# Towed undulating vehicle for ocean sensors

**Who needs it**
Ocean research groups want profiles of temperature, salinity and chlorophyll along a ship's track without stopping the ship. They need an unmanned vehicle that carries sensors on a tow cable and flies up and down on command.

**Flight**
- Tow speed 9 to 12 knots; depth down to 500 m; tows of up to four days.
- Pulls the cable down with 15 kN at 12 knots.
- Goes from full dive to full climb within 5 s, at any tow speed.
- Rights itself when it rolls.
- Climbs by itself if signal or supply is lost.

**Payload and mass**
- 30 kg of instruments at most; sensors in undisturbed water.
- The main logger is 89 mm across and 404 mm long.
- 162 kg in air with the usual 12 kg of sensors.
- The instrument bay opens without tools.

**On deck**
- At most 2.4 m long with the tow gear stretched ahead, 2.6 m wide and 1.1 m high.
- Stands by itself. Survives being set down at 2 g, tail first or on one side of its underside.

**Must fit**
- Armoured tow cable, working load 20.6 kN, ending in a 5/8 inch shackle: jaw 27 mm, pin 19 mm.
- Eight-pin wet connector, shell M16 x 1.5.
- 48 V supply through 33 ohm of cable, out and back; 12 W for everything on board. One more pair carries a control signal of 10 mA at most.

**Volume, cost and maker**
- Five a year.
- Works cost up to 50,000 euros without sensors.
- The maker is a small plate-working and machining shop. It doesn't laminate glass fibre, and five a year pay only for simple formers and jigs.

The designer's answer:

### Fifteen kilonewtons set the wings

At 12 knots (6.17 m/s) the dynamic pressure is ½ × 1025 × 6.17² = 19.5 kPa. Two wings must each give 7.5 kN. I ask for a lift coefficient of 1.0 at 20 degrees, so each needs 7.5 / 19.5 = 0.385 m². A span of 806 mm with chords from 680 to 270 mm, measured inside the 3 mm skins, gives 0.383 m².

An untapered wing of the same span and area has its lift centre 403 mm out; the taper brings that to 345 mm and cuts the root moment by about a seventh. With the handling loops the vehicle is 2.30 m wide.

The whole wing turns. Its axis lies at the root's quarter chord, close to the lift. I allow the lift to wander 20 mm from it: 15 kN × 0.02 m = 300 N m. Forty degrees in 5 s needs 8 degrees a second; I design for 10.

### Twelve watts can't turn them

| Wing drive | Working | Verdict |
|---|---|---|
| Electric, from the cable | 300 N m × 0.175 rad/s = 52 W | over four times the whole supply |
| Electric, from a battery | a tenth of that for 96 h = 0.5 kWh | another pressure housing, and charging between tows |
| Impeller, oil pump and ram | power from the tow; a 10 mA valve steers it | chosen |

The ram has a 38 mm bore, a 16 mm rod and a 69 mm stroke, on a lever of 100 mm. Its weaker side has 933 mm²: at 7 MPa, 6.5 kN. At 20 degrees that is 6.5 × 0.1 × cos 20° = 0.61 kN m. After seal and bush friction I expect 440 N m, still to be tested. Trapped oil holds the wings, so there is no brake.

The pump, 3.15 cm³ a turn, needs 3.15 × 7 / 2π = 3.5 N m, or 4.2 with losses. Six blades, 280 mm across, drive it. A spring-loaded compensator keeps the oil slightly above sea pressure, so depth doesn't load the housing and leaks go outward. Without current, the valve's mechanical bias sets the wings to climb.

### The tow pull goes through the wing axis

With weight and drag the pull reaches about 17 kN. A tow point 100 mm ahead of the wings would put 1,700 N m on the body, which the tail would have to hold. So the bridle turns on the outside of the wing's bearing housings, and its load goes straight into the side plates. Its two arms of 19 x 38 mm flat bar meet in a 19 mm tongue for the shackle.

Inside, a 75 mm tube joins the wings. Each wing's stub is 63 mm across with a 41 mm bore. Where it leaves the tube it carries 7.5 kN × 0.353 m = 2.6 kN m: 132 MPa, against 205 MPa yield for 316. Each change from dive to climb reverses this load, so the stub's fatigue life in sea water must still be worked out before release. Beyond the stub a 16 mm spar runs to the tip.

### Staying upright

An iron keel sits low. Lead would need 64% of the volume, but iron is cheaper and takes machined seats, so the cost aim decides; it gets its own zinc. A free rudder above the body carries a 0.41 kg weight, 542 mm behind its hinge. In a roll the weight falls to the low side and steers the rudder. In water it gives about 1.9 N m times the sine of the roll.

### Landing on the tail

At my estimated 185 kg, 2 g is 3.6 kN on the heel of the lower fin. This is a 19 mm plate with windows, closed by two 3 mm sides. Without the sides, the 12 mm rims beside a window would bend: 1.8 kN × 140 mm on 457 mm³ is about 550 MPa. As a box, with the tailplane's flange welded under it, it sees about 60 MPa.

### What a small shop can make five times a year

| Pieces | Material | Process and what it asks |
|---|---|---|
| Side plates, bulkheads, panels | 316 | laser-cut, some rolled; the welded frame is then bored in line |
| Lower fin, spars, bridle hubs | 316 | plasma-cut; spars and hubs bevelled for welds |
| Wing stubs, shafts, rod | 316 | turned; the ram's rod and the impeller shaft's seats ground |
| Bridle arms, skid, loops | 316 | bent bar, rod and tube |
| Nose, tail fairing, wing skins | ASA | sheet formed over plugs; needs taper |
| Wing cores | rigid foam | routed; resin poured round the steel |
| Upper fin, tailplanes, rudder blade | phenolic laminate | routed; barrel nuts, since threads in its edge would split the plies |
| Hydraulic housings, junction bottle | 6061-T6 | turned or milled, hard anodised |
| Bushes, isolators, sensor clamps | acetal | turned or milled |
| Keel | cast iron | sand-cast with draft; seats milled |

Formed ASA replaces laminated shells, which the shop can't make. It needs only a plug for each shape, and that serves the cost aim.

Pump, servo valve, filter, compensator, seals, 6004 bearings, connectors and sensors are bought.

### Aluminium inside a stainless frame

The hydraulic unit and the bottle would corrode against the frame. Acetal isolators and insulating screw sleeves separate them; the unit has two zincs of its own and the bottle one. The bottle's 10.8 mm wall sees 26 MPa at 500 m.

### Sensors and leads

The logger lies in split collars under the top hatch. Temperature and conductivity sensors stand in two tiers at the front of the top plate, with the fluorometer and the water pump behind. The altimeter looks 25 degrees forward, past the keel.

The tow lead enters through the nose and runs to the bottle, whose board makes two 12 V rails. These feed 9.0 W of instruments. At 12 W the cable drops about 11 V, and the converters need only 17 V. One lead goes from the bottle to the valve, one to the logger, and the logger feeds each sensor.

### Assembly and service

1. Weld frame, bridle and wing steel; bore the frame and the bridle hubs in line; ream the wing bolts' holes through hub, shaft and stubs together.
2. Fit the bottle and upper fin, then slide the filled hydraulic unit in from aft.
3. Fit the nose, then hold the bridle over the frame and push the bearing housings out through its hubs.
4. Fit lever, cross shaft, push rod and wings, then the logger.
5. Add tail fairings, impeller, tailplanes, rudder, keel with skid, and hatches.

With impeller and tail fairings off, the hydraulic unit slides out aft under the upper fin.

### Check against the brief

| Target | Verdict |
|---|---|
| 15 kN at 12 knots | needs a lift coefficient of 1.0; to be tested |
| Dive to climb in 5 s | 4.1 s estimated at 9 knots and 300 N m; to be tested |
| 500 m, four-day tows | to be tested; the foam must be proved at 5 MPa |
| Rights itself | to be tested |
| Climbs on lost signal or supply | provided by the valve's bias; to be tested |
| 30 kg payload | at 2 g the top panel, as a beam, sees about 12 MPa; clamps and trim to be tested |
| Undisturbed water | temperature and conductivity sensors stand at the front of the top plate; to be tested. **Missed** for the fluorometer: it lies in their wake and must be moved clear of it |
| 162 kg with sensors | **missed**: about 185 kg, chiefly wing steel and cores. Before release wings and frame must lose 23 kg and whatever the stronger tail adds, or the buyer must accept the mass |
| Bay opens without tools | met: thumb screws on all three hatches |
| Logger, 89 x 404 mm | met: collars bored to 88.9 mm, with nearly 10 mm left behind it |
| 2.4 x 2.6 x 1.1 m | met: 2.15 x 2.30 x 0.93 m |
| Stands by itself | runners touch the deck from 219 mm ahead of the wing axis to 370 behind; balance to be tested |
| 2 g, tail first | about 60 MPa in the lower fin; steep landings to be tested. **Missed** on a tip of the lower tailplane, see below |
| 2 g on one runner | estimated good to 2.5 g; to be tested |
| Cable load 20.6 kN | bridle at an estimated 146 MPa, against 205 MPa yield; to be tested |
| Shackle, connector | met: 19 mm tongue with a 20 mm eye; M16 x 1.5 |
| 48 V, 12 W | 9.0 W at the instruments; converter loss to be tested |
| 10 mA control signal | met: the valve's coil is rated at 10 mA |
| 50,000 euros | not costed; formed shells, iron ballast and stock sections serve it |

The lower fin yields at an estimated 3.4 kN sideways on its heel, or 2.8 kN on a tip of its tailplane. With 30 kg of instruments the vehicle has 203 kg and 2 g is 4.0 kN, so fin, tailplane and the screws between them must be made to bear that on the tip before release, which adds weight at the tail. The model doesn't have these changes yet: it still has the weaker tail, and the wings and frame at their full weight.

Two more weak spots stay open. The bottle's three plugs are alike, so a lead can go into the wrong socket: they need different keys, and until then leads must be checked before power goes on. The bridle swings only 35.5 degrees below level, because the nose is in the way; the cable's steepest downward lead in a climb must be worked out against that.

design.py (build123d, millimetres) builds the pieces and their assembly, and ends with product, the parts list, where each made piece names the folder of its shop programs. Its other words: bodies: what moves as one, the first standing still; joins: how the copies of a body hold; joints: a tree, each at 0 in the pose drawn; holds_by: the pair that keeps a setting, or hand, or load; stops: copies that meet at the end of a range; loops: pins that close a linkage; cables: drawn only; order: each copy with the way it comes from, and how far; show: about six seconds of the product at work; carries: the load of its use; yearly: how many are made in a year; spec: the ratings, loads, sizes and flows of such a product; drives: what moves each axis; tools: tool points with their payload; balances: it walks, flies, swims or balances. Part 1 of 4:

FILE: design.py
"""Towed undulating vehicle with long tapered wings, keel and skid. x to port, y aft, z up; the wing axis lies at y = 0."""

import functools
import math

from build123d import *


# ---- stock
T2, T3, T5, T6, T8, T10, T16, T19 = 1.9, 3.04, 4.76, 6.35, 7.94, 9.53, 15.88, 19.05  # sheet and plate
PITCH = {3: 0.5, 4: 0.7, 5: 0.8, 6: 1, 8: 1.25, 10: 1.5, 12: 1.75}
CLEAR = {3: 3.4, 4: 4.5, 5: 5.5, 6: 6.6, 8: 9, 10: 11}
RUN_OUT = 3  # pitches of drilled hole under a blind thread
WET_THREAD, WET_PITCH, WET_CORE = 11.11, 1.27, 9.9  # 7/16-20 UNF of the wet connectors
PORT_THREAD, PORT_PITCH, PORT_CORE, PORT_TAP = 10, 1, 9, 15  # oil ports M10 x 1
PLUG_THREAD, PLUG_CORE, PLUG_TAP, PLUG_DEEP, PLUG_COLLAR = 8, 7, 10, 11.5, 12  # gallery plugs M8 x 1 to DIN 908
WELD_LAND, WELD_BEVEL = 2, 30  # root face and angle of a double-V butt weld, which fills the grooves that are drawn
EDGE_BREAK = 0.4  # of the cut edges that a hand meets; small pieces are tumbled instead
# depths of blind threads
CASE_TAP, GLAND_TAP, PUMP_TAP, VALVE_TAP, WEIGHT_TAP, ANODE_TAP = 19, 14, 18, 13, 15, 12
PINCH_TAP, BOTTLE_TAP, LID_TAP, POST_TAP = 22, 14.5, 13, 8

# ---- body
HALF, BELLY, BACK, FRONT, REAR = 126, 140, 570, -100, 605
BACK_R, BELLY_R, LIP, PANEL_GAP, BAND_W = 70, 55, 20, 1, 12
SIDE_T = T5
SIDE_LOW, SIDE_HIGH, INNER = BELLY + BELLY_R + LIP, BACK - BACK_R - LIP, HALF - SIDE_T
WING_Z, LEVER = 402, 100
UNIT_Y, UNIT_Z = 300, WING_Z - LEVER  # front face and axis of the hydraulic unit
CLEAT_W, CLEAT_T = 25.4, 12.7
CLEAT_YS = (FRONT + T6 + CLEAT_W / 2, REAR - T6 - CLEAT_W / 2)
TOP_SCREW_X, BELLY_SCREW_X, CLEAT_END = 46, 63, 9
TOP_SCREWS = [(s * TOP_SCREW_X, y) for y in CLEAT_YS for s in (-1, 1)]
KEEL_CLEAT_T, KEEL_CLEAT_YS = 15.875, (CLEAT_YS[0], UNIT_Y - T6 - CLEAT_W / 2)
BELLY_SCREWS = [(BELLY_SCREW_X, y) for y in (*KEEL_CLEAT_YS, CLEAT_YS[1])]  # of the port panel
DRAINS = [(40, y) for y in (420, 480, 540)]
ANODES = [(-82, 200), (82, 200)]
ISOLATOR, SLEEVE_D, SLEEVE_HOLE, SLEEVE_HEAD = 3, 8, 8.4, 3.2  # between the aluminium housings and the frame, and round their screws
CABLE_WAYS, CABLE_WAY = [(-92, 420), (92, 420)], 32

# ---- nose and tail fairing: rows of distance from the seam, half width, bottom, top, top and bottom corner radius
SHELL, SEAM = 4, 1
SHELL_SWELL = 0.05  # the formed wall is so much thicker under the tail fairing's screws
NOSE_ROWS = [(-16, 127, 139, 571, 70, 55), (0, 126, 140, 570, 70, 55), (12, 125, 141, 566, 69, 55), (25, 122, 142, 555, 67, 55), (40, 117, 144, 531, 64, 55),
             (55, 112, 147, 507, 61, 55), (85, 102, 158, 459, 55, 54), (115, 92, 184, 411, 50, 52), (140, 80, 222, 372, 44, 48), (160, 66, 256, 345, 36, 36),
             (173, 48, 280, 328, 21, 21), (178, 28, 293, 316, 9, 9)]
TAIL_ROWS = [(-15, 127, 139, 571, 70, 55), (0, 126, 140, 570, 70, 55), (15, 125, 141, 569, 70, 55), (30, 124, 143, 565, 71, 56), (45, 123, 146, 559, 73, 58),
             (100, 119, 163, 528, 77, 66), (140, 109, 187, 476, 78, 72), (170, 78, 222, 406, 58, 56), (185, 34, 268, 340, 24, 24)]
TAIL_END, TAIL_LAND, TAIL_DRAFT = 168, 2, 3
NOSE_SIDE, NOSE_FACE = math.degrees(math.atan(1 / 3)), math.degrees(math.atan(1.6))  # taper of the cheeks, slope of the forehead
TAIL_SIDE = math.degrees(math.atan(1 / 15))
PORT_UP, PORT_HOLE, PORT_RING, PORT_BORE, PORT_LONG, PORT_RING_PITCH = 0, 48, 70, 40, 16, 1.5  # along the forehead from the row at 55
CUP_UP, CUP_HOLE, CUP_D, CUP_BORE, CUP_DEEP, CUP_LONG = -62, 26, 31.75, 23, 16, 24  # the tow socket's cup
TOW_THREAD, TOW_PITCH, TOW_BOOT = 16, 1.5, 44
FOREHEAD_HOLES = [(PORT_UP, PORT_HOLE + 1), (CUP_UP, CUP_HOLE)]
LUG_Z, LUG_HIGH, LUG_KINK, LUG_LEG, LUG_R, LUG_T = 343, 44, 30, 62, 7, T6
NOSE_SCREWS = (26, 50)  # along the lug from its kink
TAIL_LUG_W, TAIL_LUG_HIGH, TAIL_LUG_Z, TAIL_SCREW_AT, TAIL_SCREW_UPS = 28, 210, 345, 17, (-85, 0, 85)
FIN_LUG_AT, FIN_LUG_W, FIN_LUG_LONG, FIN_LUG_SCREW, FIN_LUG_SINK = 90, 16, 24, 15, 0.2  # beside both fins, so far behind the seam
CHIN_Y, CHIN_D, CHIN_HOLE, CHIN_LOW, CHIN_TOP = -188, 132, 134, 178, 256
CHIN_SCREWS = [(a * 48, b * 22) for a in (-1, 1) for b in (-1, 1)]  # a key reaches them beside the keel
BEAM_D, BEAM_AHEAD, BEAM_SUNK, BEAM_RAKE = 34, 36, 9, 25  # the altimeter's transducer
SHELF_W, SHELF_LONG, SHELF_HOLE = 116, 126, 34

# ---- wings: leading edge, chord and thickness of the room inside the skins
ROOT_X, SKIN_X, SPAN, SKIN, SKIN_GAP = 157, 164, 806, 3, 2  # the gap lets the skins grow in the sun
ROOT_FOIL, TIP_FOIL = (-170, 680, 72), (-87, 270, 28)
TRAIL_R, TRAIL_DROP = 1, 1.5
TIP_X = SKIN_X + SPAN + SKIN_GAP
BOND, SKIN_BOND, CORE_CHORD, FILLER_GAP = 0.2, 0.16, 0.93, 4
ROOT_PLATE = [(-112, 70), (120, 70), (487, 36)]  # centres and radii along the chord
TIP_PLATE, LASHING_HOLE = [(-92, 24), (20, 26), (204, 14)], 10
STUB_D, STUB_BORE, STUB_TIP, STUB_IN, STUB_KNEE, STUB_HOLLOW, STUB_OUT = 63, 41.275, 45, 32, 274, 380, 620
FLAT_FROM, FLAT_R = 500, 250  # where the stub is as thin as the spar, and the radius that leads there
SPAR_ROOT, SPAR_TIP = 44, 25  # its depths
GUSSET_SPAN, GUSSET_AFT, GUSSET_TOE = 130, 150, 12
LOOP_D, LOOP_AFT, LOOP_OUT, LOOP_KNEE, LOOP_R, BOSS_D, BOSS_LONG = 12.7, 162, 196, 68, 21, 22, 12
WING_SWING = 20

# ---- cross shaft, its bearings and the lever
SHAFT_D, SHAFT_PLAY, SHAFT_HALF, SHAFT_BORE = 75, 0.08, 156.5, 60.325
HUB_HALF, HUB_D, HUB_COLLAR, CROSS_BOLT_X, CROSS_HOLE, BOLT_SEAT, SEAT_D = 63, 88.9, 95.25, 48, 11, 42.5, 25  # reamed H7 for DIN 609 M10
CROSS_PILOT = 10  # the cross holes before the stack is reamed
SHAFT_FLOOD = 6  # floods and drains the hollow of shaft and stubs; it lies along the chord, where the lift doesn't bend them
BUSH_FLANGE, END_FLOAT, BUSH_PLAY, BUSH_GRIP, BUSH_LAND, BUSH_RELIEF = 4, 0.3, 0.3, 0.08, 40, 0.8
HOUSING_IN, HOUSING_OUT, HOUSING_BORE, TRUNNION = HUB_HALF + END_FLOAT + BUSH_FLANGE, 153, 83, 95
HOUSING_FLANGE, HOUSING_FLANGE_T, HOUSING_PCD = 158.75, 12, 141
PAD_D, PAD_TOP, PAD_T = 162, 72, 3  # as faced
HOUSING_SEAT = INNER - PAD_T
BUSH_SCREW_X = 85
FORK_GAP, PIN_D, PUSH_ROD = 16.1, 12, 185
ROD_END_REACH, ROD_END_IN, JAM_NUT = 54, 16, 6
PUSH_BAR, PUSH_AF, PUSH_TAP = PUSH_ROD - 2 * (ROD_END_REACH - ROD_END_IN), 19.05, 26
CLEVIS_W, CLEVIS_H, CLEVIS_NOSE, CLEVIS_THROAT, CLEVIS_BACK, CLEVIS_R = 31.75, 28.575, 15, 21, 42, 6

# ---- bridle
ARM_T, ARM_W, ARM_X, ARM_KINK, ARM_MEET, ARM_END, ARM_R = 19.05, 38.1, 141.35, 156, 580, 650, 40
TOW_EYE_AT, TOW_EYE, TONGUE_T, TONGUE_LONG, TONGUE_R = 628, 20, 19.05, 56, 9.525  # for a 5/8 inch shackle to RR-C-271: jaw 27, pin 19
BRIDLE_DOWN, BRIDLE_UP = 35.5, 98
BRIDLE_SWING = BRIDLE_DOWN + BRIDLE_UP
YOKE_D, YOKE_BORE, YOKE_NECK, YOKE_FILLET, YOKE_WELD = 124, 100, 78, 25, 95
YOKE_FACE_D, YOKE_FACE, BRIDLE_SHIM = 114, 0.75, 2.28  # spot faces, and the usual shim
YOKE_W, THRUST_D = ARM_T - 2 * YOKE_FACE, YOKE_FACE_D - 2
HOUSING_SPREAD = [s * a for a in (90, 45, 155) for s in (1, -1)]  # the housing's screws, in degrees from the lowered bridle, whose hub leaves them free
STOP_D, STOP_LONG = 14, 18  # the upper stop, on the first of those screws
TOOTH_W, TOOTH_OUT, TOOTH_FILLET, TOOTH_SINK = 16, 73.5, 4, 11  # on the hub, for that stop
TOOTH_ANGLE = 360 - HOUSING_SPREAD[0] - BRIDLE_SWING - math.degrees(math.asin((TOOTH_W + STOP_D) / HOUSING_PCD))
STOP_BAR_D, STOP_BAR_HALF, STOP_BAR_OUT = 22.225, 151, 115  # the lower stop, so far along the arms
STOP_BAR_AT = Vector(-STOP_BAR_OUT, -(ARM_W + STOP_BAR_D) / 2).rotate(Axis.Z, BRIDLE_DOWN)  # aft and up from the wing axis

# ---- hydraulic unit, measured aft from its front face
CASE_D, CASE_BORE, CASE_SEAT, CASE_PCD, CASE_HEAD_HOLE = 152.4, 127, 128, 140, 12
FORE_FLANGE, CASE_END, AFT_FLANGE = 16, 400, 14
PILOT_D, PILOT_LONG, FORE_CAP_END, AFT_SPIGOT, SEAT_LONG, ISOLATOR_D = 110, 5, 50, 24, 36, 160
RAM_BORE, RAM_ROD, ROD_WAY, PISTON, STROKE = 38, 16, 16.5, 24, 69
BARREL_D, BARREL_SEAT, BARREL_MOUTH, BARREL_LEAD_ANGLE, SOCKET_DEEP = 47.625, 46, 40.5, 15, 10  # the lead-in for the piston's O-ring is to ISO 3601-2
BARREL_AT, BARREL = FORE_CAP_END - SOCKET_DEEP, PISTON + STROKE
PISTON_AT = BARREL_AT + STROKE / 2
ROD_SHOULDER, ROD_FORE_THREAD, ROD_AFT_THREAD = PUSH_ROD + CLEVIS_BACK - UNIT_Y, 19, 22
ROD_NECK, ROD_FLATS, ROD_FLATS_LONG, ROD_LEAD = 15, 13, 10, 2
PIN_HOLES, PIN_HOLE, PIN_HOLE_DEEP = [(-12, 0), (12, 0)], 4, 5  # for a pin spanner
CHAMBER_D, CHAMBER_AT, FORE_GALLERY_AT, GALLERY = 26, 28, 35, 5
PLUG_SINK_D, PLUG_SINK_X = PLUG_COLLAR + 1, 58.5  # the seat that keeps the front cap's plug under its spigot
TRANSFER_X, TRANSFER_D, TRANSFER_BAR, TRANSFER_BORE = 33, 12, 12.7, 6.35
TRANSFER_LEAD, TRANSFER_LEAD_ANGLE = 0.7, 30  # a side, at the mouth of each seat
TIE, TIE_TAP = 27, 14
MANIFOLD_AT, MANIFOLD_T, MANIFOLD_W, MANIFOLD_CUT = BARREL_AT + BARREL - SOCKET_DEEP, 45, 100, 14
GALLERY_AT, FEED_Y, FEED_DEEP, HEAD_ROOM = 27, 33, 21, 2
VALVE_PORT, VALVE_CIRCLE, VALVE_BOLTS = 3.8, 12.2, (23.8, 26.2)  # ISO 10372 size 01
GALLERY_LONG = (MANIFOLD_W - VALVE_CIRCLE) / 2 + 2.2
ROD_SEAL_D, ROD_SEAL_GROOVE, GLAND_D, GLAND_T, GLAND_SPIGOT, GLAND_PCD, SCRAPER_T = 24, 6, 56, 14, 3, 42, 4
GUIDE_D, GUIDE_LONG = 18, 10  # plain bush 16 x 18 x 10
FORE_ANODE_AT, AFT_ANODE_AT = (42, 0), (50, 0)
UNIT_SOCKET_AT, FILL_AT, VENT_AT, CAN_AT = (-41, 0), (0, 41), (0, -43), (0, -26)  # the can is the compensator
CAN_SPIGOT, CAN_SPIGOT_LONG, CAN_PLAY, CAN_PILOT, CAN_SEAT, CAN_LEAD = 8, 12, 0.03, 7.8, 14, 0.5  # its spigot and the reamed seat
CAN_SCREW_AT, CAN_SCREW_WAY, CAN_SINK_D, CAN_SINK = MANIFOLD_T - CAN_SPIGOT_LONG / 2, 31, 8, 4.4  # the screw through that spigot
OIL_WAY, OIL_WAY_LONG, OIL_WAY_DEEP = 8, 90, 9
NOSE_D, NOSE_END, BEARING_D, BEARING_W, FORE_BEARING_AT, AFT_BEARING_AT = 60, 492, 42, 12, 412, 462  # 6004
SEAL_LAND, SEAL_D, SEAL_W, CLIP_GROOVE, CLIP_SLOT = 25, 40, 7, 44.5, 1.85  # shaft seals 25 x 40 x 7, circlip DIN 472 42
SEALS_AT, SLEEVE_AT, SLEEVE_LEAD = NOSE_END - SEAL_W - 0.5, AFT_BEARING_AT + BEARING_W, 3  # the seals' backs meet at the first
PUMP_AT, PUMP_LONG, PUMP_BOLT_X, TANG_T, TANG_SLOT, TANG_DEEP = CASE_END - AFT_SPIGOT, 66, 32, 5, 5.1, 9
RELIEF_AT = (-20, 18)  # in the pump's cover
SPINDLE_D, SPINDLE_COLLAR, SPINDLE_AT, SPINDLE_END = 20, 26, 390, 566
PROP_AT, PROP_HUB_D, PROP_HUB, PROP_BORE, PROP_R, PROP_TURN = 496, 60.325, 50, 16, 140, 0
BLADES, BLADE_T, BLADE_ANGLE, BLADE_ROOT, BLADE_TAB, BLADE_SLOT, BLADE_SLOT_LONG = 6, T6, 22, 24, 24, 6.6, 31
BLADE_NECK, BLADE_TIP, BLADE_CORNER = 20, 46, PROP_R - 8  # half chords, and where the wider one lies
EDGE_LAND, EDGE_ANGLE, EDGE_RUN_OUT = 1, 20, 27  # the bevels run out beside the tab
KEY_W, KEY_LONG, KEY_IN_SHAFT, KEY_IN_HUB = 5, 20, 3, 2.3  # DIN 6885
SADDLE_BORE, SADDLE_SEAT, SADDLE_D, SADDLE_T, SADDLE_PCD = 153, 165, 197, 14, 184

# ---- tail
FIN_T, FIN_LEAD, FIN_TRAIL, FIN_ROUND, FIN_ROOT_R = 25.4, 644, 900, 12, 25
PLANE_T, PLANE_SPAN, PLANE_LEAD, PLANE_CHORD, PLANE_ROUND = 16, 810, 628, 284, 6
UPPER_PLANE_Z, LOWER_PLANE_Z = 719, 100  # where each meets its fin
PROP_ROOM, CASE_ROOM, FIN_HEEL = PROP_R + 10, 83, 778
CHEEK_T, CHEEK_HOLE = T3, 8.4
CHEEK_CORNERS = [(REAR + aft, z) for aft, z in ((0, 392), (120, 392), (120, 498), (FIN_LUG_AT, 530), (45, 551), (0, 558))]
CHEEK_BOLTS = [(REAR + aft, z) for aft, z in ((40, 412), (100, 412), (40, 528), (100, 485))]
BARREL_NUTS = {8: (14, 20, 25), 6: (10, 20, 18), 5: (10, 10, 20)}  # barrel nuts by their thread: diameter, length, distance from the laminate's edge
NUT_PLAY, NUT_PAST = 0.1, 5  # such a nut is so much under its hole; how far the screw's hole goes on behind it
FIN_BOLT_AT = (866, 518)
LOWER_FIN_TOP, LOWER_FIN_KNEE, LOWER_FIN_TOE, SKEG_AT = 196, 720, 28, 384
HEEL_AT, HEEL_W, HEEL_LOW, HEEL_R = 917, 30, 60, 12
KEELSON_T, KEELSON_RIM, KEELSON_LAND, KEELSON_WINDOWS = T19, 12, 4.5, ((400, 588), (616, 895))
KEELSON_HALF, FIN_SIDE_YS, FLOOD_HOLE, FLOOD_HOLES = KEELSON_T / 2 + T3, (340, 908), 8, [(415, 160), (578, 138), (578, 176), (630, 176), (730, 128), (885, 130)]
FLANGE_W, FLANGE_END, TIP_HOLE = 50, 20, 7  # under the lower fin, and the depth of the room for its screws' tips
PLANE_BOLT_YS = (685, 770, 855)
STRAP_W, STRAP_T, STRAP_IN = 90, 8, 6
STRAP_SCREWS = [(s * 33, y) for y in (660, 770, 880) for s in (-1, 1)]
PARK_AT = (-70, 850)
COVE, COVE_LIP, COVE_LONG, COVE_Y, COVE_END_R = 35, 2, 240, 776, 30
HINGE_Y, STOCK_D, JOURNAL, JOURNAL_LONG, GUDGEON_TOPS = 932, 19.05, 10, 8, (548, 712)
GUDGEON_T, GUDGEON_LEG, GUDGEON_R, GUDGEON_HOLES, RUDDER_BUSH = T6, 58, 12, (30, 48), 12
RUDDER_T, RUDDER_LEAD, RUDDER_CHORD, RUDDER_LOW, RUDDER_KNEE, RUDDER_TOP, HORN, HORN_LOW = 12, 14, 158, 556, 712, 882, 54, 752
TANG_LOW, TANG_HIGH, TANG_LONG, TANG_PLAY, TANG_BOLTS = 625, 695, 70, 0.2, [(32, 640), (32, 680), (56, 660)]
TILLER_W, TILLER_T, TILLER_END, TILLER_SCREWS = 31.75, 12.7, 560, (-35, 50, 135)
WEIGHT_AT, WEIGHT_D, WEIGHT_H = 542, 44.45, 34
RUDDER_OVER = math.degrees(math.asin((HINGE_Y - PLANE_LEAD - PLANE_CHORD) / math.hypot(RUDDER_CHORD, RUDDER_T / 2)) - math.atan(RUDDER_T / 2 / RUDDER_CHORD))

# ---- keel and skid
TUBE_D, TUBE_WALL, TRACK, RUNNER_END, RUNNER_KNEE, HORN_RISE, HORN_LONG, HORN_TOE, BEND_R = 22.225, 3, 152, 370, -243, 52, 300, 5, 50
STRUT_D, STRUT_YS, STRUT_Z, STRUT_SWEEP, STRUT_END, COPE = 25.4, (-219, 319), 19, 14, TRACK - 2, 22.6
STRUT_SCREWS, STRUT_TAP = [(s * 12, 12 * math.tan(math.radians(STRUT_SWEEP))) for s in (-1, 1)], 14  # from the front strut's apex
FOOT_T, FOOT_W, FOOT_END, AFTER_FOOT_W = T10, 66, 16, 130
KEEL_LOW, KEEL_TOP, KEEL_CHIN = STRUT_Z + STRUT_D / 2 + FOOT_T, BELLY + T2, BELLY - 1  # its top is relieved under the nose
KEEL_PLAN, KEEL_DRAFT = [(-157, 35), (-60, 35), (110, 18), (281, 33), (347, 33)], 1.5
KEEL_CHAMFER = 1  # round both seats, wider than the casting strays
KEEL_SCREW_X, FOOT_SINK, FOOT_SINK_D, KEEL_ANODE_Y, TIP_ROOM = 19, 10, 15, -122, 3
KEEL_SCREWS = [(s * KEEL_SCREW_X, y) for y in KEEL_CLEAT_YS for s in (-1, 1)]
FOOT_SCREWS = [(s * KEEL_SCREW_X, y) for y, _ in (KEEL_PLAN[0], KEEL_PLAN[-1]) for s in (-1, 1)]

# ---- instruments
PLATE_W, PLATE_END, PLATE_TOP = 152, 574, BACK + T3
SENSOR_D, SENSOR_X, SENSOR_STEP, CRADLE_R, CLAMP_T, CLAMP_YS, SPLIT = 48, 40, 54, 29, 12, (32, 140), 0.5
SENSOR_ZS = (PLATE_TOP + CRADLE_R, PLATE_TOP + CRADLE_R + SENSOR_STEP)
FLUOR_D, FLUOR_X, FLUOR_Y, SEA_PUMP_D, SEA_PUMP_X, SEA_PUMP_Y = 62, 37, 332, 44, -38, 300
BLOCK_H, BLOCK_LOW, BLOCK_T, BLOCK_SEAT, BLOCK_SINK, BLOCK_Y = 41, 30, 35, 32, 11, 468
BLOCK_SCREWS = [(-5, s * 9) for s in (-1, 1)]
CRADLE_SCREW_XS, CRADLE_TAP = (-12, 12), 17
DECK_BOLTS = [(x, y) for y in CLAMP_YS for x in CRADLE_SCREW_XS] + [(x, BLOCK_Y + y) for x, y in BLOCK_SCREWS]
DECK_HEADS = [(0, y) for y in CLAMP_YS]  # the heads of the lower clamp screws pass the deck
DECK_HOLES, DECK_HOLE = [(0, 258), (0, 554)], 26
HOSE_D, OUTLET_OUT, OUTLET_AT, OUTLET_LONG = 19, 32, 16, 28  # the pump's outlet and its hose
CLIP_AT, CLIP_REACH, CLIP_W, CLIP_T = (-51, 205), 19, 12.7, 1.2  # the screw of the hose's clip
CTD_D, CTD_Z, CTD_Y, CTD_LONG = 88.9, 495, 185, 404
CTD_PLUG_D, CTD_PLUG_LONG, CTD_PLUG_PCD = 14, 30, 64
COLLAR_T, COLLAR_R, COLLAR_HALF, COLLAR_EAR, COLLAR_PINCH, CTD_ROOM = 25, 57, 74, 16, 64, 3
COLLAR_SCREWS = [(-50, -45), (50, -45)]
BOTTLE_Z, BOTTLE_D, BOTTLE_BORE, BOTTLE_LONG, BOTTLE_FLOOR, BOTTLE_MOUNT, BOTTLE_PCD = 212, 101.6, 80, 94, 22, 60, 91
LID_T, LID_SPIGOT, LID_SOCKET_PCD, POST_PCD, POST, BOARD_D, BOARD_T, BOARD_HOLE = 10, 12, 46, 60, 35, 74, 1.6, 3.2


# ---- shared features
def ring_of(pcd, count, start=0):
    return [(pcd / 2 * math.cos(math.radians(start + 360 * k / count)), pcd / 2 * math.sin(math.radians(start + 360 * k / count))) for k in range(count)]


HOUSING_THREADS, HOUSING_HOLES = ([ring_of(HOUSING_PCD, 1, turn + a)[0] for a in HOUSING_SPREAD] for turn in (0, 180 + BRIDLE_DOWN))
CASE_SCREWS, UNIT_SCREWS = ring_of(CASE_PCD, 6, 30), ring_of(CASE_PCD, 6)
SADDLE_SCREWS, GLAND_SCREWS = ring_of(SADDLE_PCD, 4, 45), ring_of(GLAND_PCD, 3, 90)
TIES = [(a * TIE, b * TIE) for a in (-1, 1) for b in (-1, 1)]
VALVE_SCREWS = [(a * VALVE_BOLTS[0] / 2, b * VALVE_BOLTS[1] / 2) for a in (-1, 1) for b in (-1, 1)]
VALVE_PORTS = ring_of(VALVE_CIRCLE, 4)  # rod side, pressure, head side, return
BOTTLE_SCREWS, LID_SCREWS = ring_of(BOTTLE_MOUNT, 4, 45), ring_of(BOTTLE_PCD, 6)
LID_SOCKETS, POSTS, CTD_PLUGS = ring_of(LID_SOCKET_PCD, 3, 90), ring_of(POST_PCD, 3, 30), ring_of(CTD_PLUG_PCD, 9, 30)
TOP_DOWN, BOTTOM_UP = (Align.CENTER, Align.CENTER, Align.MAX), (Align.CENTER, Align.CENTER, Align.MIN)


def facing(way, across):
    """A place whose z points along way and whose x lies along across."""
    return lambda x, y, z: Plane((x, y, z), x_dir=across, z_dir=way).location


up, down = facing((0, 0, 1), (1, 0, 0)), facing((0, 0, -1), (-1, 0, 0))
aft, fore = facing((0, 1, 0), (-1, 0, 0)), facing((0, -1, 0), (1, 0, 0))
port, starboard = facing((1, 0, 0), (0, 1, 0)), facing((-1, 0, 0), (0, 1, 0))


def half_section(*corners):
    """The half section of a turned piece from corners (radius, z); a third number chamfers that corner."""
    points = []
    for before, here, after in zip(corners[-1:] + corners[:-1], corners, corners[1:] + corners[:1]):
        at = Vector(*here[:2])
        points += [at + (Vector(*other[:2]) - at).normalized() * here[2] for other in (before, after)] if len(here) > 2 else [at]
    with BuildSketch(Plane.XZ) as section:
        Polygon(*points, align=None)
    return section.sketch


def groove(radius, floor, start, end):
    """Corners of a square groove, in the order in which a half section meets them."""
    return (radius, start), (floor, start), (floor, end), (radius, end)


def drilled(d, depth, point=True):
    Cylinder(d / 2, depth, align=TOP_DOWN, mode=Mode.SUBTRACT)
    if point:
        with Locations((0, 0, -depth)):
            Cone(0, d / 2, 0.3 * d, align=TOP_DOWN, mode=Mode.SUBTRACT)


def tapped(d, depth):
    """A blind thread with its drilled run-out."""
    drilled(d, depth, point=False)
    drilled(round(d - PITCH[d], 1), depth + RUN_OUT * PITCH[d])


def countersunk(d, depth, over=0):
    """Clearance and seat for ISO 10642; on a curved face the cone begins so far over it."""
    drilled(CLEAR[d], depth, point=False)
    with Locations((0, 0, over)):
        Cone(0, 1.12 * d + over, 1.12 * d + over, align=TOP_DOWN, mode=Mode.SUBTRACT)


def holes(d, points):
    with Locations(*points):
        Circle(d / 2, mode=Mode.SUBTRACT)


def weld_run(thick):
    """How far a double-V bevel reaches back from the joint."""
    return (thick - WELD_LAND) / 2 * math.tan(math.radians(WELD_BEVEL))


def double_vee(thick):
    """Both grooves of a butt weld at x = 0, in bars that run along x and are so thick along y."""
    with BuildSketch() as grooves:
        with PolarLocations(WELD_LAND / 2, 2, 90):
            Polygon((0, 0), *[(thick - WELD_LAND, s * 2 * weld_run(thick)) for s in (-1, 1)], align=None)
    return grooves.sketch


def barrel_way(d):
    """Depth of the hole for a screw that goes from a laminate's edge through a barrel nut."""
    across, _, depth = BARREL_NUTS[d]
    return depth + across / 2 + NUT_PAST


def taper_outline(circles):
    """The outline that a string takes round circles (x, radius) on the x axis."""
    leans = [math.acos((r - s) / (b - a)) for (a, r), (b, s) in zip(circles, circles[1:])]
    with BuildSketch() as outline:
        for x, r in circles:
            with Locations((x, 0)):
                Circle(r)
        for pair, lean in zip(zip(circles, circles[1:]), leans):
            upper = [(x + r * math.cos(lean), r * math.sin(lean)) for x, r in pair]
            Polygon(*[(x, -y) for x, y in upper], *upper[::-1], align=None)
    return outline.sketch


# ---- frame
def make_side_plate():
    with BuildPart() as plate:
        with BuildSketch():
            with Locations(((FRONT + REAR) / 2, (SIDE_LOW + SIDE_HIGH) / 2 - WING_Z)):
                Rectangle(REAR - FRONT, SIDE_HIGH - SIDE_LOW)
            holes(TRUNNION, [(0, 0)])
            holes(CLEAR[8], HOUSING_HOLES)
            holes(STOP_BAR_D + 0.3, [STOP_BAR_AT])
        extrude(amount=SIDE_T)
    return plate.part


def make_housing_pad():
    """Welded inside a side plate. Both pads are faced in the setting that bores the frame, square to the wing axis and at their distance apart."""
    with BuildPart() as pad:
        with BuildSketch():
            Circle(PAD_D / 2)
            split(bisect_by=Plane.XZ.offset(-PAD_TOP))
            holes(TRUNNION, [(0, 0)])
            holes(CLEAR[8], HOUSING_HOLES)
        extrude(amount=PAD_T)
    return pad.part


def bulkhead_outline():
    """It fills the top panel, and is narrower from the side plates down."""
    with BuildSketch() as outline:
        with Locations((0, (SIDE_HIGH + BACK - T2) / 2)):
            Rectangle(2 * (HALF - T2 - PANEL_GAP), BACK - T2 - SIDE_HIGH - 2 * PANEL_GAP)
        fillet(outline.vertices().group_by(Axis.Y)[-1], BACK_R - T2)
        with Locations((0, BELLY + T2 + PANEL_GAP)):
            Rectangle(2 * INNER, SIDE_HIGH - BELLY - T2, align=(Align.CENTER, Align.MIN))
        fillet(outline.vertices().group_by(Axis.Y)[0], BELLY_R - T2)
    return outline.sketch


def make_front_bulkhead():
    with BuildPart() as plate:
        with BuildSketch():
            add(bulkhead_outline())
            with Locations((0, 417)):
                RectangleRounded(176, 254, 44, mode=Mode.SUBTRACT)
            with Locations((0, BOTTLE_Z)):
                holes(SLEEVE_HOLE, BOTTLE_SCREWS)
                holes(40, [(-82, 0), (82, 0)])
        extrude(amount=T6)
    return plate.part


def make_thrust_bulkhead():
    """The CTD lies in a saddle that is open to the top hatch."""
    with BuildPart() as plate:
        with BuildSketch():
            add(bulkhead_outline())
            with Locations((0, UNIT_Z)):
                holes(PILOT_D + 2 * ISOLATOR + 0.4, [(0, 0)])
                holes(CASE_HEAD_HOLE, CASE_SCREWS)
                holes(SLEEVE_HOLE, UNIT_SCREWS)
            with Locations((0, BACK)):
                SlotCenterToCenter(2 * (BACK - CTD_Z), CTD_D + CTD_ROOM, rotation=90, mode=Mode.SUBTRACT)
            with Locations((0, CTD_Z)):
                holes(CLEAR[6], COLLAR_SCREWS)
            holes(CABLE_WAY, CABLE_WAYS)
            holes(CLEAR[8], ANODES)
            holes(28, [(-36, 185), (36, 185)])
        extrude(amount=T6)
    return plate.part


def make_rear_bulkhead():
    with BuildPart() as plate:
        with BuildSketch():
            add(bulkhead_outline())
            with Locations((0, UNIT_Z)):
                holes(SADDLE_SEAT + 0.4, [(0, 0)])
                holes(CLEAR[5], SADDLE_SCREWS)
            with Locations((0, CTD_Z)):
                holes(CLEAR[6], COLLAR_SCREWS)
            Rectangle(2 * KEELSON_HALF + 0.3, 2 * LOWER_FIN_TOP + 0.3, mode=Mode.SUBTRACT)
            holes(44, [(-66, 505), (66, 505), (-62, 185), (62, 185)])
            holes(CABLE_WAY, CABLE_WAYS)
        extrude(amount=T6)
    return plate.part


def cleat(threads, thickness=CLEAT_T):
    """threads: (x, diameter) of each tapped hole, from end to end."""
    with BuildPart() as bar:
        Box(2 * (threads[-1][0] + CLEAT_END), CLEAT_W, thickness, align=TOP_DOWN)
        for x, d in threads:
            with Locations((x, 0)):
                Hole(d / 2)
    return bar.part


TOP_THREADS, BELLY_THREADS = [(-TOP_SCREW_X, 5), (TOP_SCREW_X, 5)], [(0, 6)]
KEEL_THREADS = [(-BELLY_SCREW_X, 6), (-KEEL_SCREW_X, 10), (KEEL_SCREW_X, 10), (BELLY_SCREW_X, 6)]


def make_top_cleat():
    return cleat(TOP_THREADS)


def make_belly_cleat():
    return cleat(BELLY_THREADS)


def make_keel_cleat():
    return cleat(KEEL_THREADS, KEEL_CLEAT_T)


def make_stop_bar():
    """Its ends take the bridle when the cable leads down in a climb: 116 MPa at 1600 N m."""
    with BuildPart() as bar:
        Cylinder(STOP_BAR_D / 2, 2 * STOP_BAR_HALF)
    return bar.part


def panel(radius, bores=(), half=HALF, start=FRONT):
    """A rolled trough with its outside on z = 0."""
    with BuildPart() as trough:
        with BuildSketch(Plane.XZ.offset(-REAR)):
            for inset, mode in ((0, Mode.ADD), (T2, Mode.SUBTRACT)):
                with Locations((0, 2 * radius)):
                    RectangleRounded(2 * (half - inset), 4 * radius - 2 * inset, radius - inset, mode=mode)
            Rectangle(3 * half, 2 * (radius + LIP - PANEL_GAP), mode=Mode.INTERSECT)
        extrude(amount=REAR - start)
        for d, points in bores:
            with Locations(*points):
                Hole(d / 2, 2 * T2)
    return trough.part


TOP_BORES = [(CLEAR[5], TOP_SCREWS), (CLEAR[6], [(-x, y) for x, y in (*DECK_BOLTS, CLIP_AT)]), (11, DECK_HEADS), (DECK_HOLE, DECK_HOLES)]
BELLY_BORES = [(CLEAR[6], BELLY_SCREWS), (20, DRAINS)]
BAND = dict(radius=BACK_R + T2, half=HALF + T2, start=REAR - BAND_W)


def make_top_panel():
    return panel(BACK_R, TOP_BORES)


def make_panel_band():
    """It stiffens the top panel's after edge."""
    return panel(**BAND)


def belly_cut():
    """What the port belly panel leaves free, in plan: keel, lower fin and the starboard side."""
    with BuildSketch() as plan:
        add(taper_outline([(y, r + PANEL_GAP) for y, r in KEEL_PLAN]), rotation=90)
        with Locations((KEELSON_HALF + PANEL_GAP, 0)):
            Rectangle(2 * HALF, 3 * REAR, align=(Align.MAX, Align.CENTER))
    return plan.sketch


def make_belly_panel():
    """A hatch of 1.6 kg that comes off sideways while the vehicle stands on its skid."""
    with BuildPart() as hatch:
        add(panel(BELLY_R, BELLY_BORES))
        extrude(belly_cut(), 2 * BELLY_R, both=True, mode=Mode.SUBTRACT)
    return hatch.part


def make_mirror_panel():
    with BuildPart() as hatch:
        add(mirror(make_belly_panel(), Plane.YZ, mode=Mode.PRIVATE))
    return hatch.part


def make_saddle_ring():
    with BuildPart() as ring:
        revolve(half_section((SADDLE_BORE / 2, 0, 1), (SADDLE_D / 2, 0, 0.5), (SADDLE_D / 2, SADDLE_T), (SADDLE_SEAT / 2, SADDLE_T),
                             (SADDLE_SEAT / 2, SADDLE_T + 6, 0.5), (SADDLE_BORE / 2, SADDLE_T + 6, 2)), Axis.Z)
        with Locations(*SADDLE_SCREWS):
            Hole(5 / 2)
    return ring.part


def make_unit_isolator():
    """With the saddle ring, the sleeves on the unit's screws and the rod ends' liners it keeps the aluminium out of the frame's circuit."""
    bore, collar = PILOT_D / 2 + 0.05, PILOT_D / 2 + ISOLATOR
    with BuildPart() as ring:
        revolve(half_section((bore, -PILOT_LONG, 0.5), (collar, -PILOT_LONG, 0.5), (collar, 0), (ISOLATOR_D / 2, 0), (ISOLATOR_D / 2, ISOLATOR), (bore, ISOLATOR, 0.5)), Axis.Z)
        for d, points in ((CASE_HEAD_HOLE, CASE_SCREWS), (CLEAR[6], UNIT_SCREWS)):
            with Locations(*points):
                Hole(d / 2)
    return ring.part


def make_bottle_isolator():
    with BuildPart() as disc:
        with BuildSketch():
            Circle(BOTTLE_D / 2)
            holes(CLEAR[6], BOTTLE_SCREWS)
        extrude(amount=ISOLATOR)
    return disc.part


def blend(rows, count):
    """Rows at even steps, on curves that pass through the given ones without overshoot."""
    run = [0]
    for a, b in zip(rows, rows[1:]):
        run.append(run[-1] + math.dist(a[:4], b[:4]))
    rates = [[(v - u) / (t - s) for u, v in zip(a, b)] for a, b, s, t in zip(rows, rows[1:], run, run[1:])]
    slopes = [rates[0], *([2 * p * q / (p + q) if p * q > 0 else 0 for p, q in zip(a, b)] for a, b in zip(rates, rates[1:])), rates[-1]]
    out = []
    for i in range(count):
        s = run[-1] * i / (count - 1)
        k = max(j for j in range(len(rows) - 1) if run[j] <= s + 1e-9)
        h = run[k + 1] - run[k]
        t = (s - run[k]) / h
        out.append([(1 + 2 * t) * (1 - t) ** 2 * a + t * (1 - t) ** 2 * h * p + t * t * (3 - 2 * t) * b + t * t * (t - 1) * h * q
                    for a, b, p, q in zip(rows[k], rows[k + 1], slopes[k], slopes[k + 1])])
    return out


def rim_points(row, ridge):
    """One side of a section from keel to crown, as points with their outward ways; ridge slopes the crown and the floor, in degrees."""
    z, half, low, high, r_high, r_low = row
    arcs = [(Vector(half - r, y, z) + way * r, way) for r, y, turns in ((r_low, low + r_low, (ridge - 90, -45, 0)), (r_high, high - r_high, (0, 45, 90 - ridge)))
            for way in (Vector(math.cos(math.radians(a)), math.sin(math.radians(a))) for a in turns)]
    ends = [(Vector(0, p.Y + p.X * way.X / way.Y, z), way) for p, way in (arcs[0], arcs[-1])]
    return [ends[0], *arcs, ends[1]]


@functools.cache
def hull(name, wall=0):
    """The solid nose or tail along z, or the room inside its wall."""
    rows, ridge = {"nose": (NOSE_ROWS, 0), "tail": (TAIL_ROWS, TAIL_DRAFT)}[name]
    rims = [rim_points(row, ridge) for row in blend(rows, 44)]
    wires = []
    for i, rim in enumerate(rims):
        side = []
        for (point, way), (before, _), (after, _) in zip(rim, rims[max(i - 1, 0)], rims[min(i + 1, len(rims) - 1)]):
            normal = (way * (after - before).Z - Vector(0, 0, (after - before).dot(way))).normalized()
            inset = point - normal * wall
            side.append(Vector(inset.X if point.X else 0, inset.Y, point.Z if i == 0 else point.Z - wall if i == len(rims) - 1 else inset.Z))
        other = [Vector(-p.X, p.Y, p.Z) for p in side]
        edges = [edge for p in (side, other) for edge in (Edge.make_three_point_arc(*p[1:4]), Edge.make_line(p[3], p[4]), Edge.make_three_point_arc(*p[4:7]))]
        flats = [(p[k], p[k + 1]) for p in (side, other) for k in (0, 6)] if ridge else [(side[k], other[k]) for k in (1, 6)]
        wires.append(Wire(edges + [Edge.make_line(*pair) for pair in flats]))
    return Solid.make_loft(wires)


def on_forehead(rise):
    """A place on the nose's sloping face, in the nose's coordinates, with z outward."""
    z, _, _, high, *_ = NOSE_ROWS[5]
    return Location((0, high, z), (NOSE_FACE - 90, 0, 0)) * Location((0, rise, 0))


def on_cheek(side, along):
    """A place on the nose's cheek, in the nose's coordinates, with z outward; along counts from the kink of the lug behind it."""
    z, half, *_ = NOSE_ROWS[5]
    taper = math.radians(NOSE_SIDE)
    inside = half + (z - LUG_KINK) * math.tan(taper) - SHELL / math.cos(taper)
    return Location((side * inside, LUG_Z, LUG_KINK), (0, side * (90 - NOSE_SIDE), 0)) * Location((-side * along, 0, SHELL))


def on_flank(side, rise):
    """A screw's place on the tail fairing, in its coordinates, with z outward."""
    return Location((side * (HALF - SHELL / math.cos(math.radians(TAIL_SIDE))), TAIL_LUG_Z + rise, 0.45), (0, side * (90 - TAIL_SIDE), 0)) * Location((-side * TAIL_SCREW_AT, 0, SHELL))


@functools.cache
def beside_fin(side, rise):
    """A screw's place on the tail fairing's crown (rise 1) or floor (-1), in its coordinates, with z outward and x away from the fin."""
    across = FIN_LUG_SCREW + (FIN_T / 2 + CHEEK_T if rise > 0 else KEELSON_HALF) + 0.4
    point, normal = max(hull("tail").find_intersection_points(Axis((side * across, UNIT_Z, FIN_LUG_AT), (0, rise, 0))), key=lambda hit: rise * hit[0].Y)
    return Plane(point, x_dir=Vector(side, 0, 0) - normal * side * normal.X, z_dir=normal).location


def fairing_screws(side):
    """Three down the front edge and one beside each fin. A suction of 4.9 kPa, a quarter of the dynamic pressure at 12 knots, moves the shell by 1.2 and gives 7 MPa at the screws."""
    return [*(on_flank(side, rise) for rise in TAIL_SCREW_UPS), *(beside_fin(side, rise) for rise in (1, -1))]


def make_nose():
    with BuildPart() as nose:
        add(hull("nose"))
        add(hull("nose", SHELL), mode=Mode.SUBTRACT)
        split(bisect_by=Plane.XY.offset(SEAM))
        for rise, d in FOREHEAD_HOLES:
            with Locations(on_forehead(rise)):
                Hole(d / 2, 2 * SHELL)
        with Locations(*[on_cheek(side, along) for side in (-1, 1) for along in NOSE_SCREWS]):
            Hole(CLEAR[5] / 2, 2 * SHELL)
        with Locations(Location((0, CHIN_TOP + 10, FRONT - CHIN_Y), (-90, 0, 0))):
            drilled(CHIN_HOLE, 140, point=False)
    return nose.part


def tail_mouth():
    """The opening ahead of the impeller, to which the shell's after edge is trimmed blunt."""
    return hull("tail", SHELL).intersect(Plane.XY.offset(TAIL_END - TAIL_LAND)).faces()[0]


def tail_fairing(side):
    with BuildPart() as shell:
        add(hull("tail"))
        add(hull("tail", SHELL), mode=Mode.SUBTRACT)
        extrude(tail_mouth(), amount=TAIL_LAND + 1, dir=(0, 0, 1), both=True, mode=Mode.SUBTRACT)
        with Locations((side * (FIN_T / 2 + HALF / 2 + SEAM), BACK / 2, SEAM)):
            Box(HALF, 2 * BACK, TAIL_END - SEAM, align=BOTTOM_UP, mode=Mode.INTERSECT)
        with Locations(*fairing_screws(side)):
            Hole(CLEAR[5] / 2, 2 * SHELL)
    return shell.part


def make_port_fairing():
    return tail_fairing(-1)


def make_starboard_fairing():
    return tail_fairing(1)


def make_nose_lug():
    """Its outer face lies on z = 0 up to the kink at x = 0."""
    with BuildPart() as lug:
        with BuildSketch(Plane.XZ):
            with BuildLine():
                lean = math.radians(NOSE_SIDE)
                middle = -LUG_T / 2 * math.tan(lean / 2)
                FilletPolyline((-LUG_KINK, LUG_T / 2), (middle, LUG_T / 2), (middle + LUG_LEG * math.cos(lean), LUG_T / 2 + LUG_LEG * math.sin(lean)), radius=LUG_R + LUG_T / 2)
            trace(line_width=LUG_T)
        extrude(amount=LUG_HIGH / 2, both=True)
        with Locations(Rotation(0, -NOSE_SIDE, 0)):
            with Locations(*[(along, 0) for along in NOSE_SCREWS]):
                Hole(5 / 2, 2 * LUG_T)
    return lug.part


def make_tail_lug():
    with BuildPart() as lug:
        with BuildSketch():
            with Locations((TAIL_LUG_W / 2, 0)):
                Rectangle(TAIL_LUG_W, TAIL_LUG_HIGH)
            holes(5, [(TAIL_SCREW_AT, rise) for rise in TAIL_SCREW_UPS])
        extrude(amount=LUG_T)
    return lug.part


def make_fin_lug():
    with BuildPart() as lug:
        with BuildSketch():
            with Locations((FIN_LUG_LONG / 2 - FIN_LUG_SCREW, 0)):
                Rectangle(FIN_LUG_LONG, FIN_LUG_W)
            holes(5, [(0, 0)])
        extrude(amount=LUG_T)
    return lug.part


def make_chin_shelf():
    with BuildPart() as shelf:
        with BuildSketch() as plan:
            with Locations((0, FRONT - CHIN_Y - (SHELF_LONG + 10) / 2)):
                Rectangle(SHELF_W, SHELF_LONG + 10)
            fillet(plan.vertices().group_by(Axis.Y)[0], 22)
            holes(SHELF_HOLE, [(0, 0)])
            holes(6, CHIN_SCREWS)
        extrude(amount=T6)
    return shelf.part


def make_port_ring():
    with BuildPart() as ring:
        revolve(half_section((PORT_BORE / 2, 3, 2), (PORT_RING / 2, 3, 1.5), (PORT_RING / 2, 0), *groove(PORT_HOLE / 2, PORT_HOLE / 2 - 1.2, 0, -3)[1:],
                             (PORT_HOLE / 2, -PORT_LONG, 1), (PORT_BORE / 2, -PORT_LONG, 0.5)), Axis.Z)  # M48 x 1.5
    return ring.part


def make_socket_cup():
    """Bonded into the nose from behind; the tow socket stands in it, level with the forehead."""
    spigot, shoulder = CUP_HOLE / 2 - 0.15, -SHELL - BOND
    with BuildPart() as cup:
        revolve(half_section((CUP_BORE / 2, 0, 0.4), (spigot, 0, 0.4), (spigot, shoulder), (CUP_D / 2, shoulder), (CUP_D / 2, -CUP_LONG, 0.5), (TOW_THREAD / 2, -CUP_LONG), (TOW_THREAD / 2, -CUP_DEEP),
                             (CUP_BORE / 2, -CUP_DEEP)), Axis.Z)  # M16 x 1.5
    return cup.part


# ---- wings: at 20 degrees and 12 knots each lifts 7.5 kN, 350 out from its root. Stub, cross shaft and spar then see 135, 140 and 80 MPa
def foil(x, grow):
    """The upper side of the section at x from the root, grown outward from the room inside the skins: its points, and the centre of its round trailing edge."""
    lead, chord, thick = (a + (b - a) * x / SPAN for a, b in zip(ROOT_FOIL, TIP_FOIL))

    def naca(turn):
        u = (1 - math.cos(turn)) / 2
        return Vector(lead + chord * u, 5 * thick * (0.2969 * u**0.5 - 0.126 * u - 0.3516 * u**2 + 0.2843 * u**3 - 0.1036 * u**4) + (TRAIL_R - TRAIL_DROP) * u)

    turns = [math.pi * k / 20 for k in range(21)]
    ways = [Vector(0, 1), *((naca(a + 0.001) - naca(a - 0.001)).normalized() for a in turns[1:-1]), (naca(math.pi) - naca(math.pi - 0.01)).normalized()]
    return [naca(a) + Vector(-way.Y, way.X) * grow for a, way in zip(turns, ways)], naca(math.pi) - Vector(-ways[-1].Y, ways[-1].X) * TRAIL_R


def half_wing(grow, past, skirt):
    """The solid upper half of a wing, which runs past both ends and down by its skirt."""
    wires = []
    for x in (-past, SPAN + past):
        points, centre = foil(x, grow)
        points, centre = [Vector(x, p.X, p.Y) for p in points], Vector(x, centre.X, centre.Y)
        round_end = [centre + Vector(0, math.cos(a), math.sin(a)) * (TRAIL_R + grow) for a in (0.8, 0.1)]
        feet = [Vector(x, round_end[1].Y + skirt / 10, -skirt), Vector(x, points[0].Y - skirt / 10, -skirt)]
        wires.append(Wire([Edge.make_spline(points, parameters=list(range(len(points)))), Edge.make_three_point_arc(points[-1], *round_end),
                           *(Edge.make_line(a, b) for a, b in zip([round_end[1], *feet], [*feet, points[0]]))]))
    return Solid.make_loft(wires, ruled=True)

@functools.cache
def make_wing_skin():
    """Top of the port wing, underside of the starboard one."""
    with BuildPart() as skin:
        add(half_wing(SKIN, 0, 10))
        add(half_wing(0, 5, 15), mode=Mode.SUBTRACT)
        split(bisect_by=Plane.XY.offset(SKIN_BOND / 2))
    return skin.part


def make_mirror_skin():
    with BuildPart() as skin:
        add(mirror(make_wing_skin(), Plane.XZ, mode=Mode.PRIVATE))
    return skin.part


def stub_section():
    """Without a shoulder or groove from end to end."""
    spigot = STUB_D / 2 - 0.025
    return half_section((0, STUB_IN), (spigot, STUB_IN, 2), (spigot, STUB_KNEE), (STUB_TIP / 2, STUB_OUT), (0, STUB_OUT))


def stub_flats():
    """What is milled off before and behind, in plan."""
    with BuildSketch(Plane.XZ) as flats:
        with Locations(*[(s * (T16 / 2 + FLAT_R), FLAT_FROM + FLAT_R) for s in (-1, 1)]):
            SlotCenterToCenter(2 * FLAT_R, 2 * FLAT_R, rotation=90)
    return flats.sketch


def solid_stub():
    with BuildPart() as stub:
        revolve(stub_section(), Axis.Z)
        extrude(stub_flats(), STUB_D, both=True, mode=Mode.SUBTRACT)
    return stub.part


def make_wing_stub():
    """One piece from the cross shaft to past the middle of the wing. Its end is solid, and blends into the spar's section: 115 MPa at most there."""
    with BuildPart() as stub:
        add(solid_stub())
        with Locations(down(0, 0, STUB_IN)):
            drilled(STUB_BORE, STUB_HOLLOW - STUB_IN, point=False)
        extrude(Plane((0, 0, STUB_OUT), x_dir=(0, 0, 1), z_dir=(0, 1, 0)) * double_vee(T16), STUB_D, both=True, mode=Mode.SUBTRACT)
        with Locations(port(0, 0, CROSS_BOLT_X)):  # along the chord, where lift bends the shaft least
            Hole(CROSS_HOLE / 2)
    return stub.part


def spar_outline():
    with BuildSketch() as outline:
        Polygon((STUB_OUT, -SPAR_ROOT / 2), (TIP_X, -SPAR_TIP / 2), (TIP_X, SPAR_TIP / 2), (STUB_OUT, SPAR_ROOT / 2), align=None)
    return outline.sketch


def make_wing_spar():
    """Its butt weld to the stub is welded through, ground flush and radiographed, and sees 80 MPa. With gusset and core it bears 1 kN at the loop in any direction, at 170 MPa in its tip."""
    with BuildPart() as spar:
        extrude(spar_outline(), T16)
        extrude(fore(STUB_OUT, 0, T16 / 2) * double_vee(T16), SPAR_ROOT, both=True, mode=Mode.SUBTRACT)
    return spar.part


def make_tip_gusset():
    """It ties the loop's after leg to the spar."""
    with BuildPart() as gusset:
        with BuildSketch():
            Polygon((-GUSSET_SPAN, T16 / 2), (0, T16 / 2), (0, GUSSET_AFT), (-GUSSET_TOE, GUSSET_AFT), (-GUSSET_SPAN, T16 / 2 + GUSSET_TOE), align=None)
        extrude(amount=T3)
    return gusset.part


SPAR_PLACE, GUSSET_PLACE = fore(0, T16 / 2, 0), up(TIP_X, 0, -T3 / 2)
CORE_X = ROOT_X + T5


@functools.cache
def core_room():
    """The room inside the skins from plate to plate; behind its blunt end the wing floods."""
    with BuildPart() as room:
        for x in (CORE_X, TIP_X):
            points = foil(x - SKIN_X, -BOND)[0]
            with BuildSketch(Plane(port(x, 0, 0))):
                with BuildLine():
                    flanks = [Edge.make_spline([Vector(p.X, side * p.Y) for p in points], parameters=list(range(len(points)))).trim(0, CORE_CHORD) for side in (-1, 1)]
                    add(flanks)
                    Line(*[flank @ 1 for flank in flanks])
                make_face()
        loft(ruled=True)
    return room.part


def core_edge(side):
    """In plan, from root to tip, the edge of the foam ahead of the steel (side -1) or behind it (1)."""
    round_part, flat_part = STUB_D / 2 + FILLER_GAP, T16 / 2 + FILLER_GAP
    tip = [(TIP_X - GUSSET_SPAN - 2 * GUSSET_TOE, flat_part), (TIP_X, GUSSET_AFT + 2 * GUSSET_TOE)] if side > 0 else [(TIP_X, flat_part)]
    return [(x, side * y) for x, y in ((CORE_X, round_part), (STUB_HOLLOW, round_part - FILLER_GAP / 2), (FLAT_FROM, flat_part), *tip)]


def core_slice(*corners):
    with BuildPart() as piece:
        with BuildSketch():
            Polygon(*corners, align=None)
        extrude(amount=ROOT_FOIL[2], both=True)
        add(core_room(), mode=Mode.INTERSECT)
    return piece.part


def make_fore_core():
    return core_slice((CORE_X, -SPAN), (TIP_X, -SPAN), *core_edge(-1)[::-1])


def make_aft_core():
    return core_slice(*core_edge(1), (TIP_X, SPAN), (CORE_X, SPAN))


def make_wing_filler():
    """It beds the steel between the cores. It lies under 20 thick, against the steel, and cures with the upper skin off, so it stays cool."""
    with BuildPart() as filler:
        add(core_slice(*core_edge(-1), *core_edge(1)[::-1]))
        add([port(0, 0, 0) * solid_stub(), GUSSET_PLACE * make_tip_gusset()], mode=Mode.SUBTRACT)
        extrude(fore(0, 0, 0) * spar_outline(), T16 / 2, both=True, mode=Mode.SUBTRACT)
    return filler.part


def make_root_plate():
    """It is welded to the stub from the wing's side, before and behind only, where lift doesn't bend the stub."""
    with BuildPart() as plate:
        with BuildSketch():
            add(taper_outline(ROOT_PLATE))
            holes(STUB_D + 0.2, [(0, 0)])
        extrude(amount=T5)
    return plate.part


def make_tip_plate():
    with BuildPart() as plate:
        with BuildSketch():
            add(taper_outline(TIP_PLATE))
            holes(LOOP_D + 0.3, [(0, 0), (LOOP_AFT, 0)])
            holes(LASHING_HOLE, [(TIP_PLATE[-1][0], 0)])
        extrude(amount=T5)
    return plate.part


def rod_along(corners, radius, d, wall=0):
    with BuildPart() as rod:
        with BuildLine() as path:
            FilletPolyline(*corners, radius=radius)
        with BuildSketch(Plane(corners[0], z_dir=Vector(corners[1]) - Vector(corners[0]))):
            Circle(d / 2)
            if wall:
                Circle(d / 2 - wall, mode=Mode.SUBTRACT)
        sweep(path=path.wire())
    return rod.part


LOOP_PATH = [(0, 0, 0), (LOOP_OUT, 0, 0), (LOOP_KNEE, LOOP_AFT, 0), (0, LOOP_AFT, 0)]


def make_tip_loop():
    return rod_along(LOOP_PATH, LOOP_R, LOOP_D)


# ---- cross shaft and lever
def make_bush_housing():
    """The wing's bush sits in its bore, and the bridle turns on its outside."""
    flange = HOUSING_SEAT - HOUSING_FLANGE_T
    with BuildPart() as housing:
        revolve(half_section((HOUSING_BORE / 2, HOUSING_IN, 0.8), (TRUNNION / 2, HOUSING_IN, 0.5), (TRUNNION / 2, flange), (HOUSING_FLANGE / 2, flange, 0.5), (HOUSING_FLANGE / 2, HOUSING_SEAT, 0.5),
                             (TRUNNION / 2 - 0.025, HOUSING_SEAT), (TRUNNION / 2 - 0.025, HOUSING_OUT, 1), (HOUSING_BORE / 2, HOUSING_OUT)), Axis.Z)
        with Locations(*[(x, y, HOUSING_SEAT) for x, y in HOUSING_THREADS]):
            Hole(8 / 2)
        with Locations(starboard(-TRUNNION / 2, 0, BUSH_SCREW_X)):
            drilled(5, TRUNNION / 4, point=False)
    return housing.part


def flanged_bush(shaft, seat, flange, length, screw_at, relief=0):
    """Cold water loosens acetal in steel, so the tip of a screw pins it. With a relief it bears on its outer land alone."""
    with BuildPart() as bush:
        bore, outside = (shaft + BUSH_PLAY) / 2, (seat + BUSH_GRIP) / 2
        step = [(bore, length - BUSH_LAND), (bore + relief, length - BUSH_LAND - 3 * relief)] if relief else []
        revolve(half_section((bore + relief, 0, 0.5), (flange / 2, 0, 0.5), (flange / 2, BUSH_FLANGE), (outside, BUSH_FLANGE), (outside, length, 0.8), (bore, length, 0.5), *step), Axis.Z)
        with Locations(starboard(-outside, 0, screw_at)):
            drilled(CLEAR[5], outside / 2, point=False)
    return bush.part


SHAFT_BUSH_PIN, BRIDLE_BUSH_PIN = BUSH_SCREW_X - HOUSING_IN + BUSH_FLANGE, YOKE_W / 2 + BUSH_FLANGE


def make_shaft_bush():
    return flanged_bush(SHAFT_D - SHAFT_PLAY, HOUSING_BORE, TRUNNION - 1, HOUSING_OUT - HOUSING_IN + BUSH_FLANGE - 1, SHAFT_BUSH_PIN, BUSH_RELIEF)


def make_bridle_bush():
    return flanged_bush(TRUNNION, YOKE_BORE, THRUST_D, YOKE_W + BUSH_FLANGE - 0.5, BRIDLE_BUSH_PIN)


def make_cross_shaft():
    """Its cross holes, the hub's and the stubs' are reamed as one stack, and the four pieces stay a matched set."""
    with BuildPart() as shaft:
        end, seat, journal = SHAFT_HALF, STUB_IN - 1, (SHAFT_D - SHAFT_PLAY) / 2
        revolve(half_section((STUB_D / 2, -end, 1), (journal, -end, 1), (journal, end, 1), (STUB_D / 2, end, 1), (STUB_D / 2, seat), (SHAFT_BORE / 2, seat), (SHAFT_BORE / 2, -seat), (STUB_D / 2, -seat)), Axis.Z)
        with Locations(*[Location((0, 0, s * CROSS_BOLT_X), (90, 0, 0)) for s in (-1, 1)]):
            Hole(CROSS_HOLE / 2)
        with Locations(fore(0, 0, 0)):
            Hole(SHAFT_FLOOD / 2)
    return shaft.part


def make_lever_hub(stock=0):
    """The cheeks are welded against its collar."""
    with BuildPart() as hub:
        bore = SHAFT_D / 2 - stock
        revolve(half_section((bore, -HUB_HALF, 1 + stock), (HUB_D / 2, -HUB_HALF, 0.5), *groove(HUB_D / 2, HUB_COLLAR / 2, -FORK_GAP / 2, FORK_GAP / 2), (HUB_D / 2, HUB_HALF, 0.5),
                             (bore, HUB_HALF, 1 + stock)), Axis.Z)
        for turn in (-90, 90):
            with Locations(*[Location((0, 0, s * CROSS_BOLT_X), (turn, 0, 0)) * Location((0, 0, BOLT_SEAT)) for s in (-1, 1)]):
                Cylinder(SEAT_D / 2, 5, align=BOTTOM_UP, mode=Mode.SUBTRACT)
                drilled(CROSS_HOLE, BOLT_SEAT, point=False)
        with Locations(fore(0, 0, 0)):
            Hole(SHAFT_FLOOD / 2)
    return hub.part


def make_lever_cheek():
    with BuildPart() as cheek:
        with BuildSketch():
            add(taper_outline([(0, HUB_D / 2 + 10), (LEVER, 18)]))
            holes(HUB_D + 0.3, [(0, 0)])
            holes(PIN_D, [(LEVER, 0)])
        extrude(amount=T8)
    return cheek.part


def make_push_rod():
    with BuildPart() as rod:
        with BuildSketch():
            RegularPolygon(PUSH_AF / 2, 6, major_radius=False)
        extrude(amount=PUSH_BAR)
        with Locations(up(0, 0, PUSH_BAR), down(0, 0, 0)):
            tapped(12, PUSH_TAP)
    return rod.part


def make_clevis():
    """The pin lies along y through the origin, the ram along z."""
    with BuildPart() as fork:
        with Locations((0, 0, -CLEVIS_NOSE)):
            Box(CLEVIS_H, CLEVIS_W, CLEVIS_NOSE + CLEVIS_BACK, align=BOTTOM_UP)
            Box(CLEVIS_H, FORK_GAP, CLEVIS_NOSE + CLEVIS_THROAT, align=BOTTOM_UP, mode=Mode.SUBTRACT)
        fillet(fork.edges().filter_by(Axis.X).group_by(Axis.Z)[1], CLEVIS_R)
        with Locations(Rotation(90, 0, 0)):
            Hole(PIN_D / 2)
        Hole(12 / 2)
    return fork.part


# ---- bridle
ARM_PATH = [(YOKE_WELD, ARM_X, 0), (ARM_KINK, ARM_X, 0), (ARM_MEET, ARM_T / 2, 0), (ARM_END, ARM_T / 2, 0)]


def tongue_cut():
    """What is milled off an arm's end, so that the pair fits the shackle."""
    with BuildSketch() as cut:
        with Locations((ARM_END - TONGUE_LONG, TONGUE_T / 2)):
            RectangleRounded(2 * TONGUE_LONG, 4 * TONGUE_R, TONGUE_R, align=(Align.MIN, Align.MIN))
    return cut.sketch
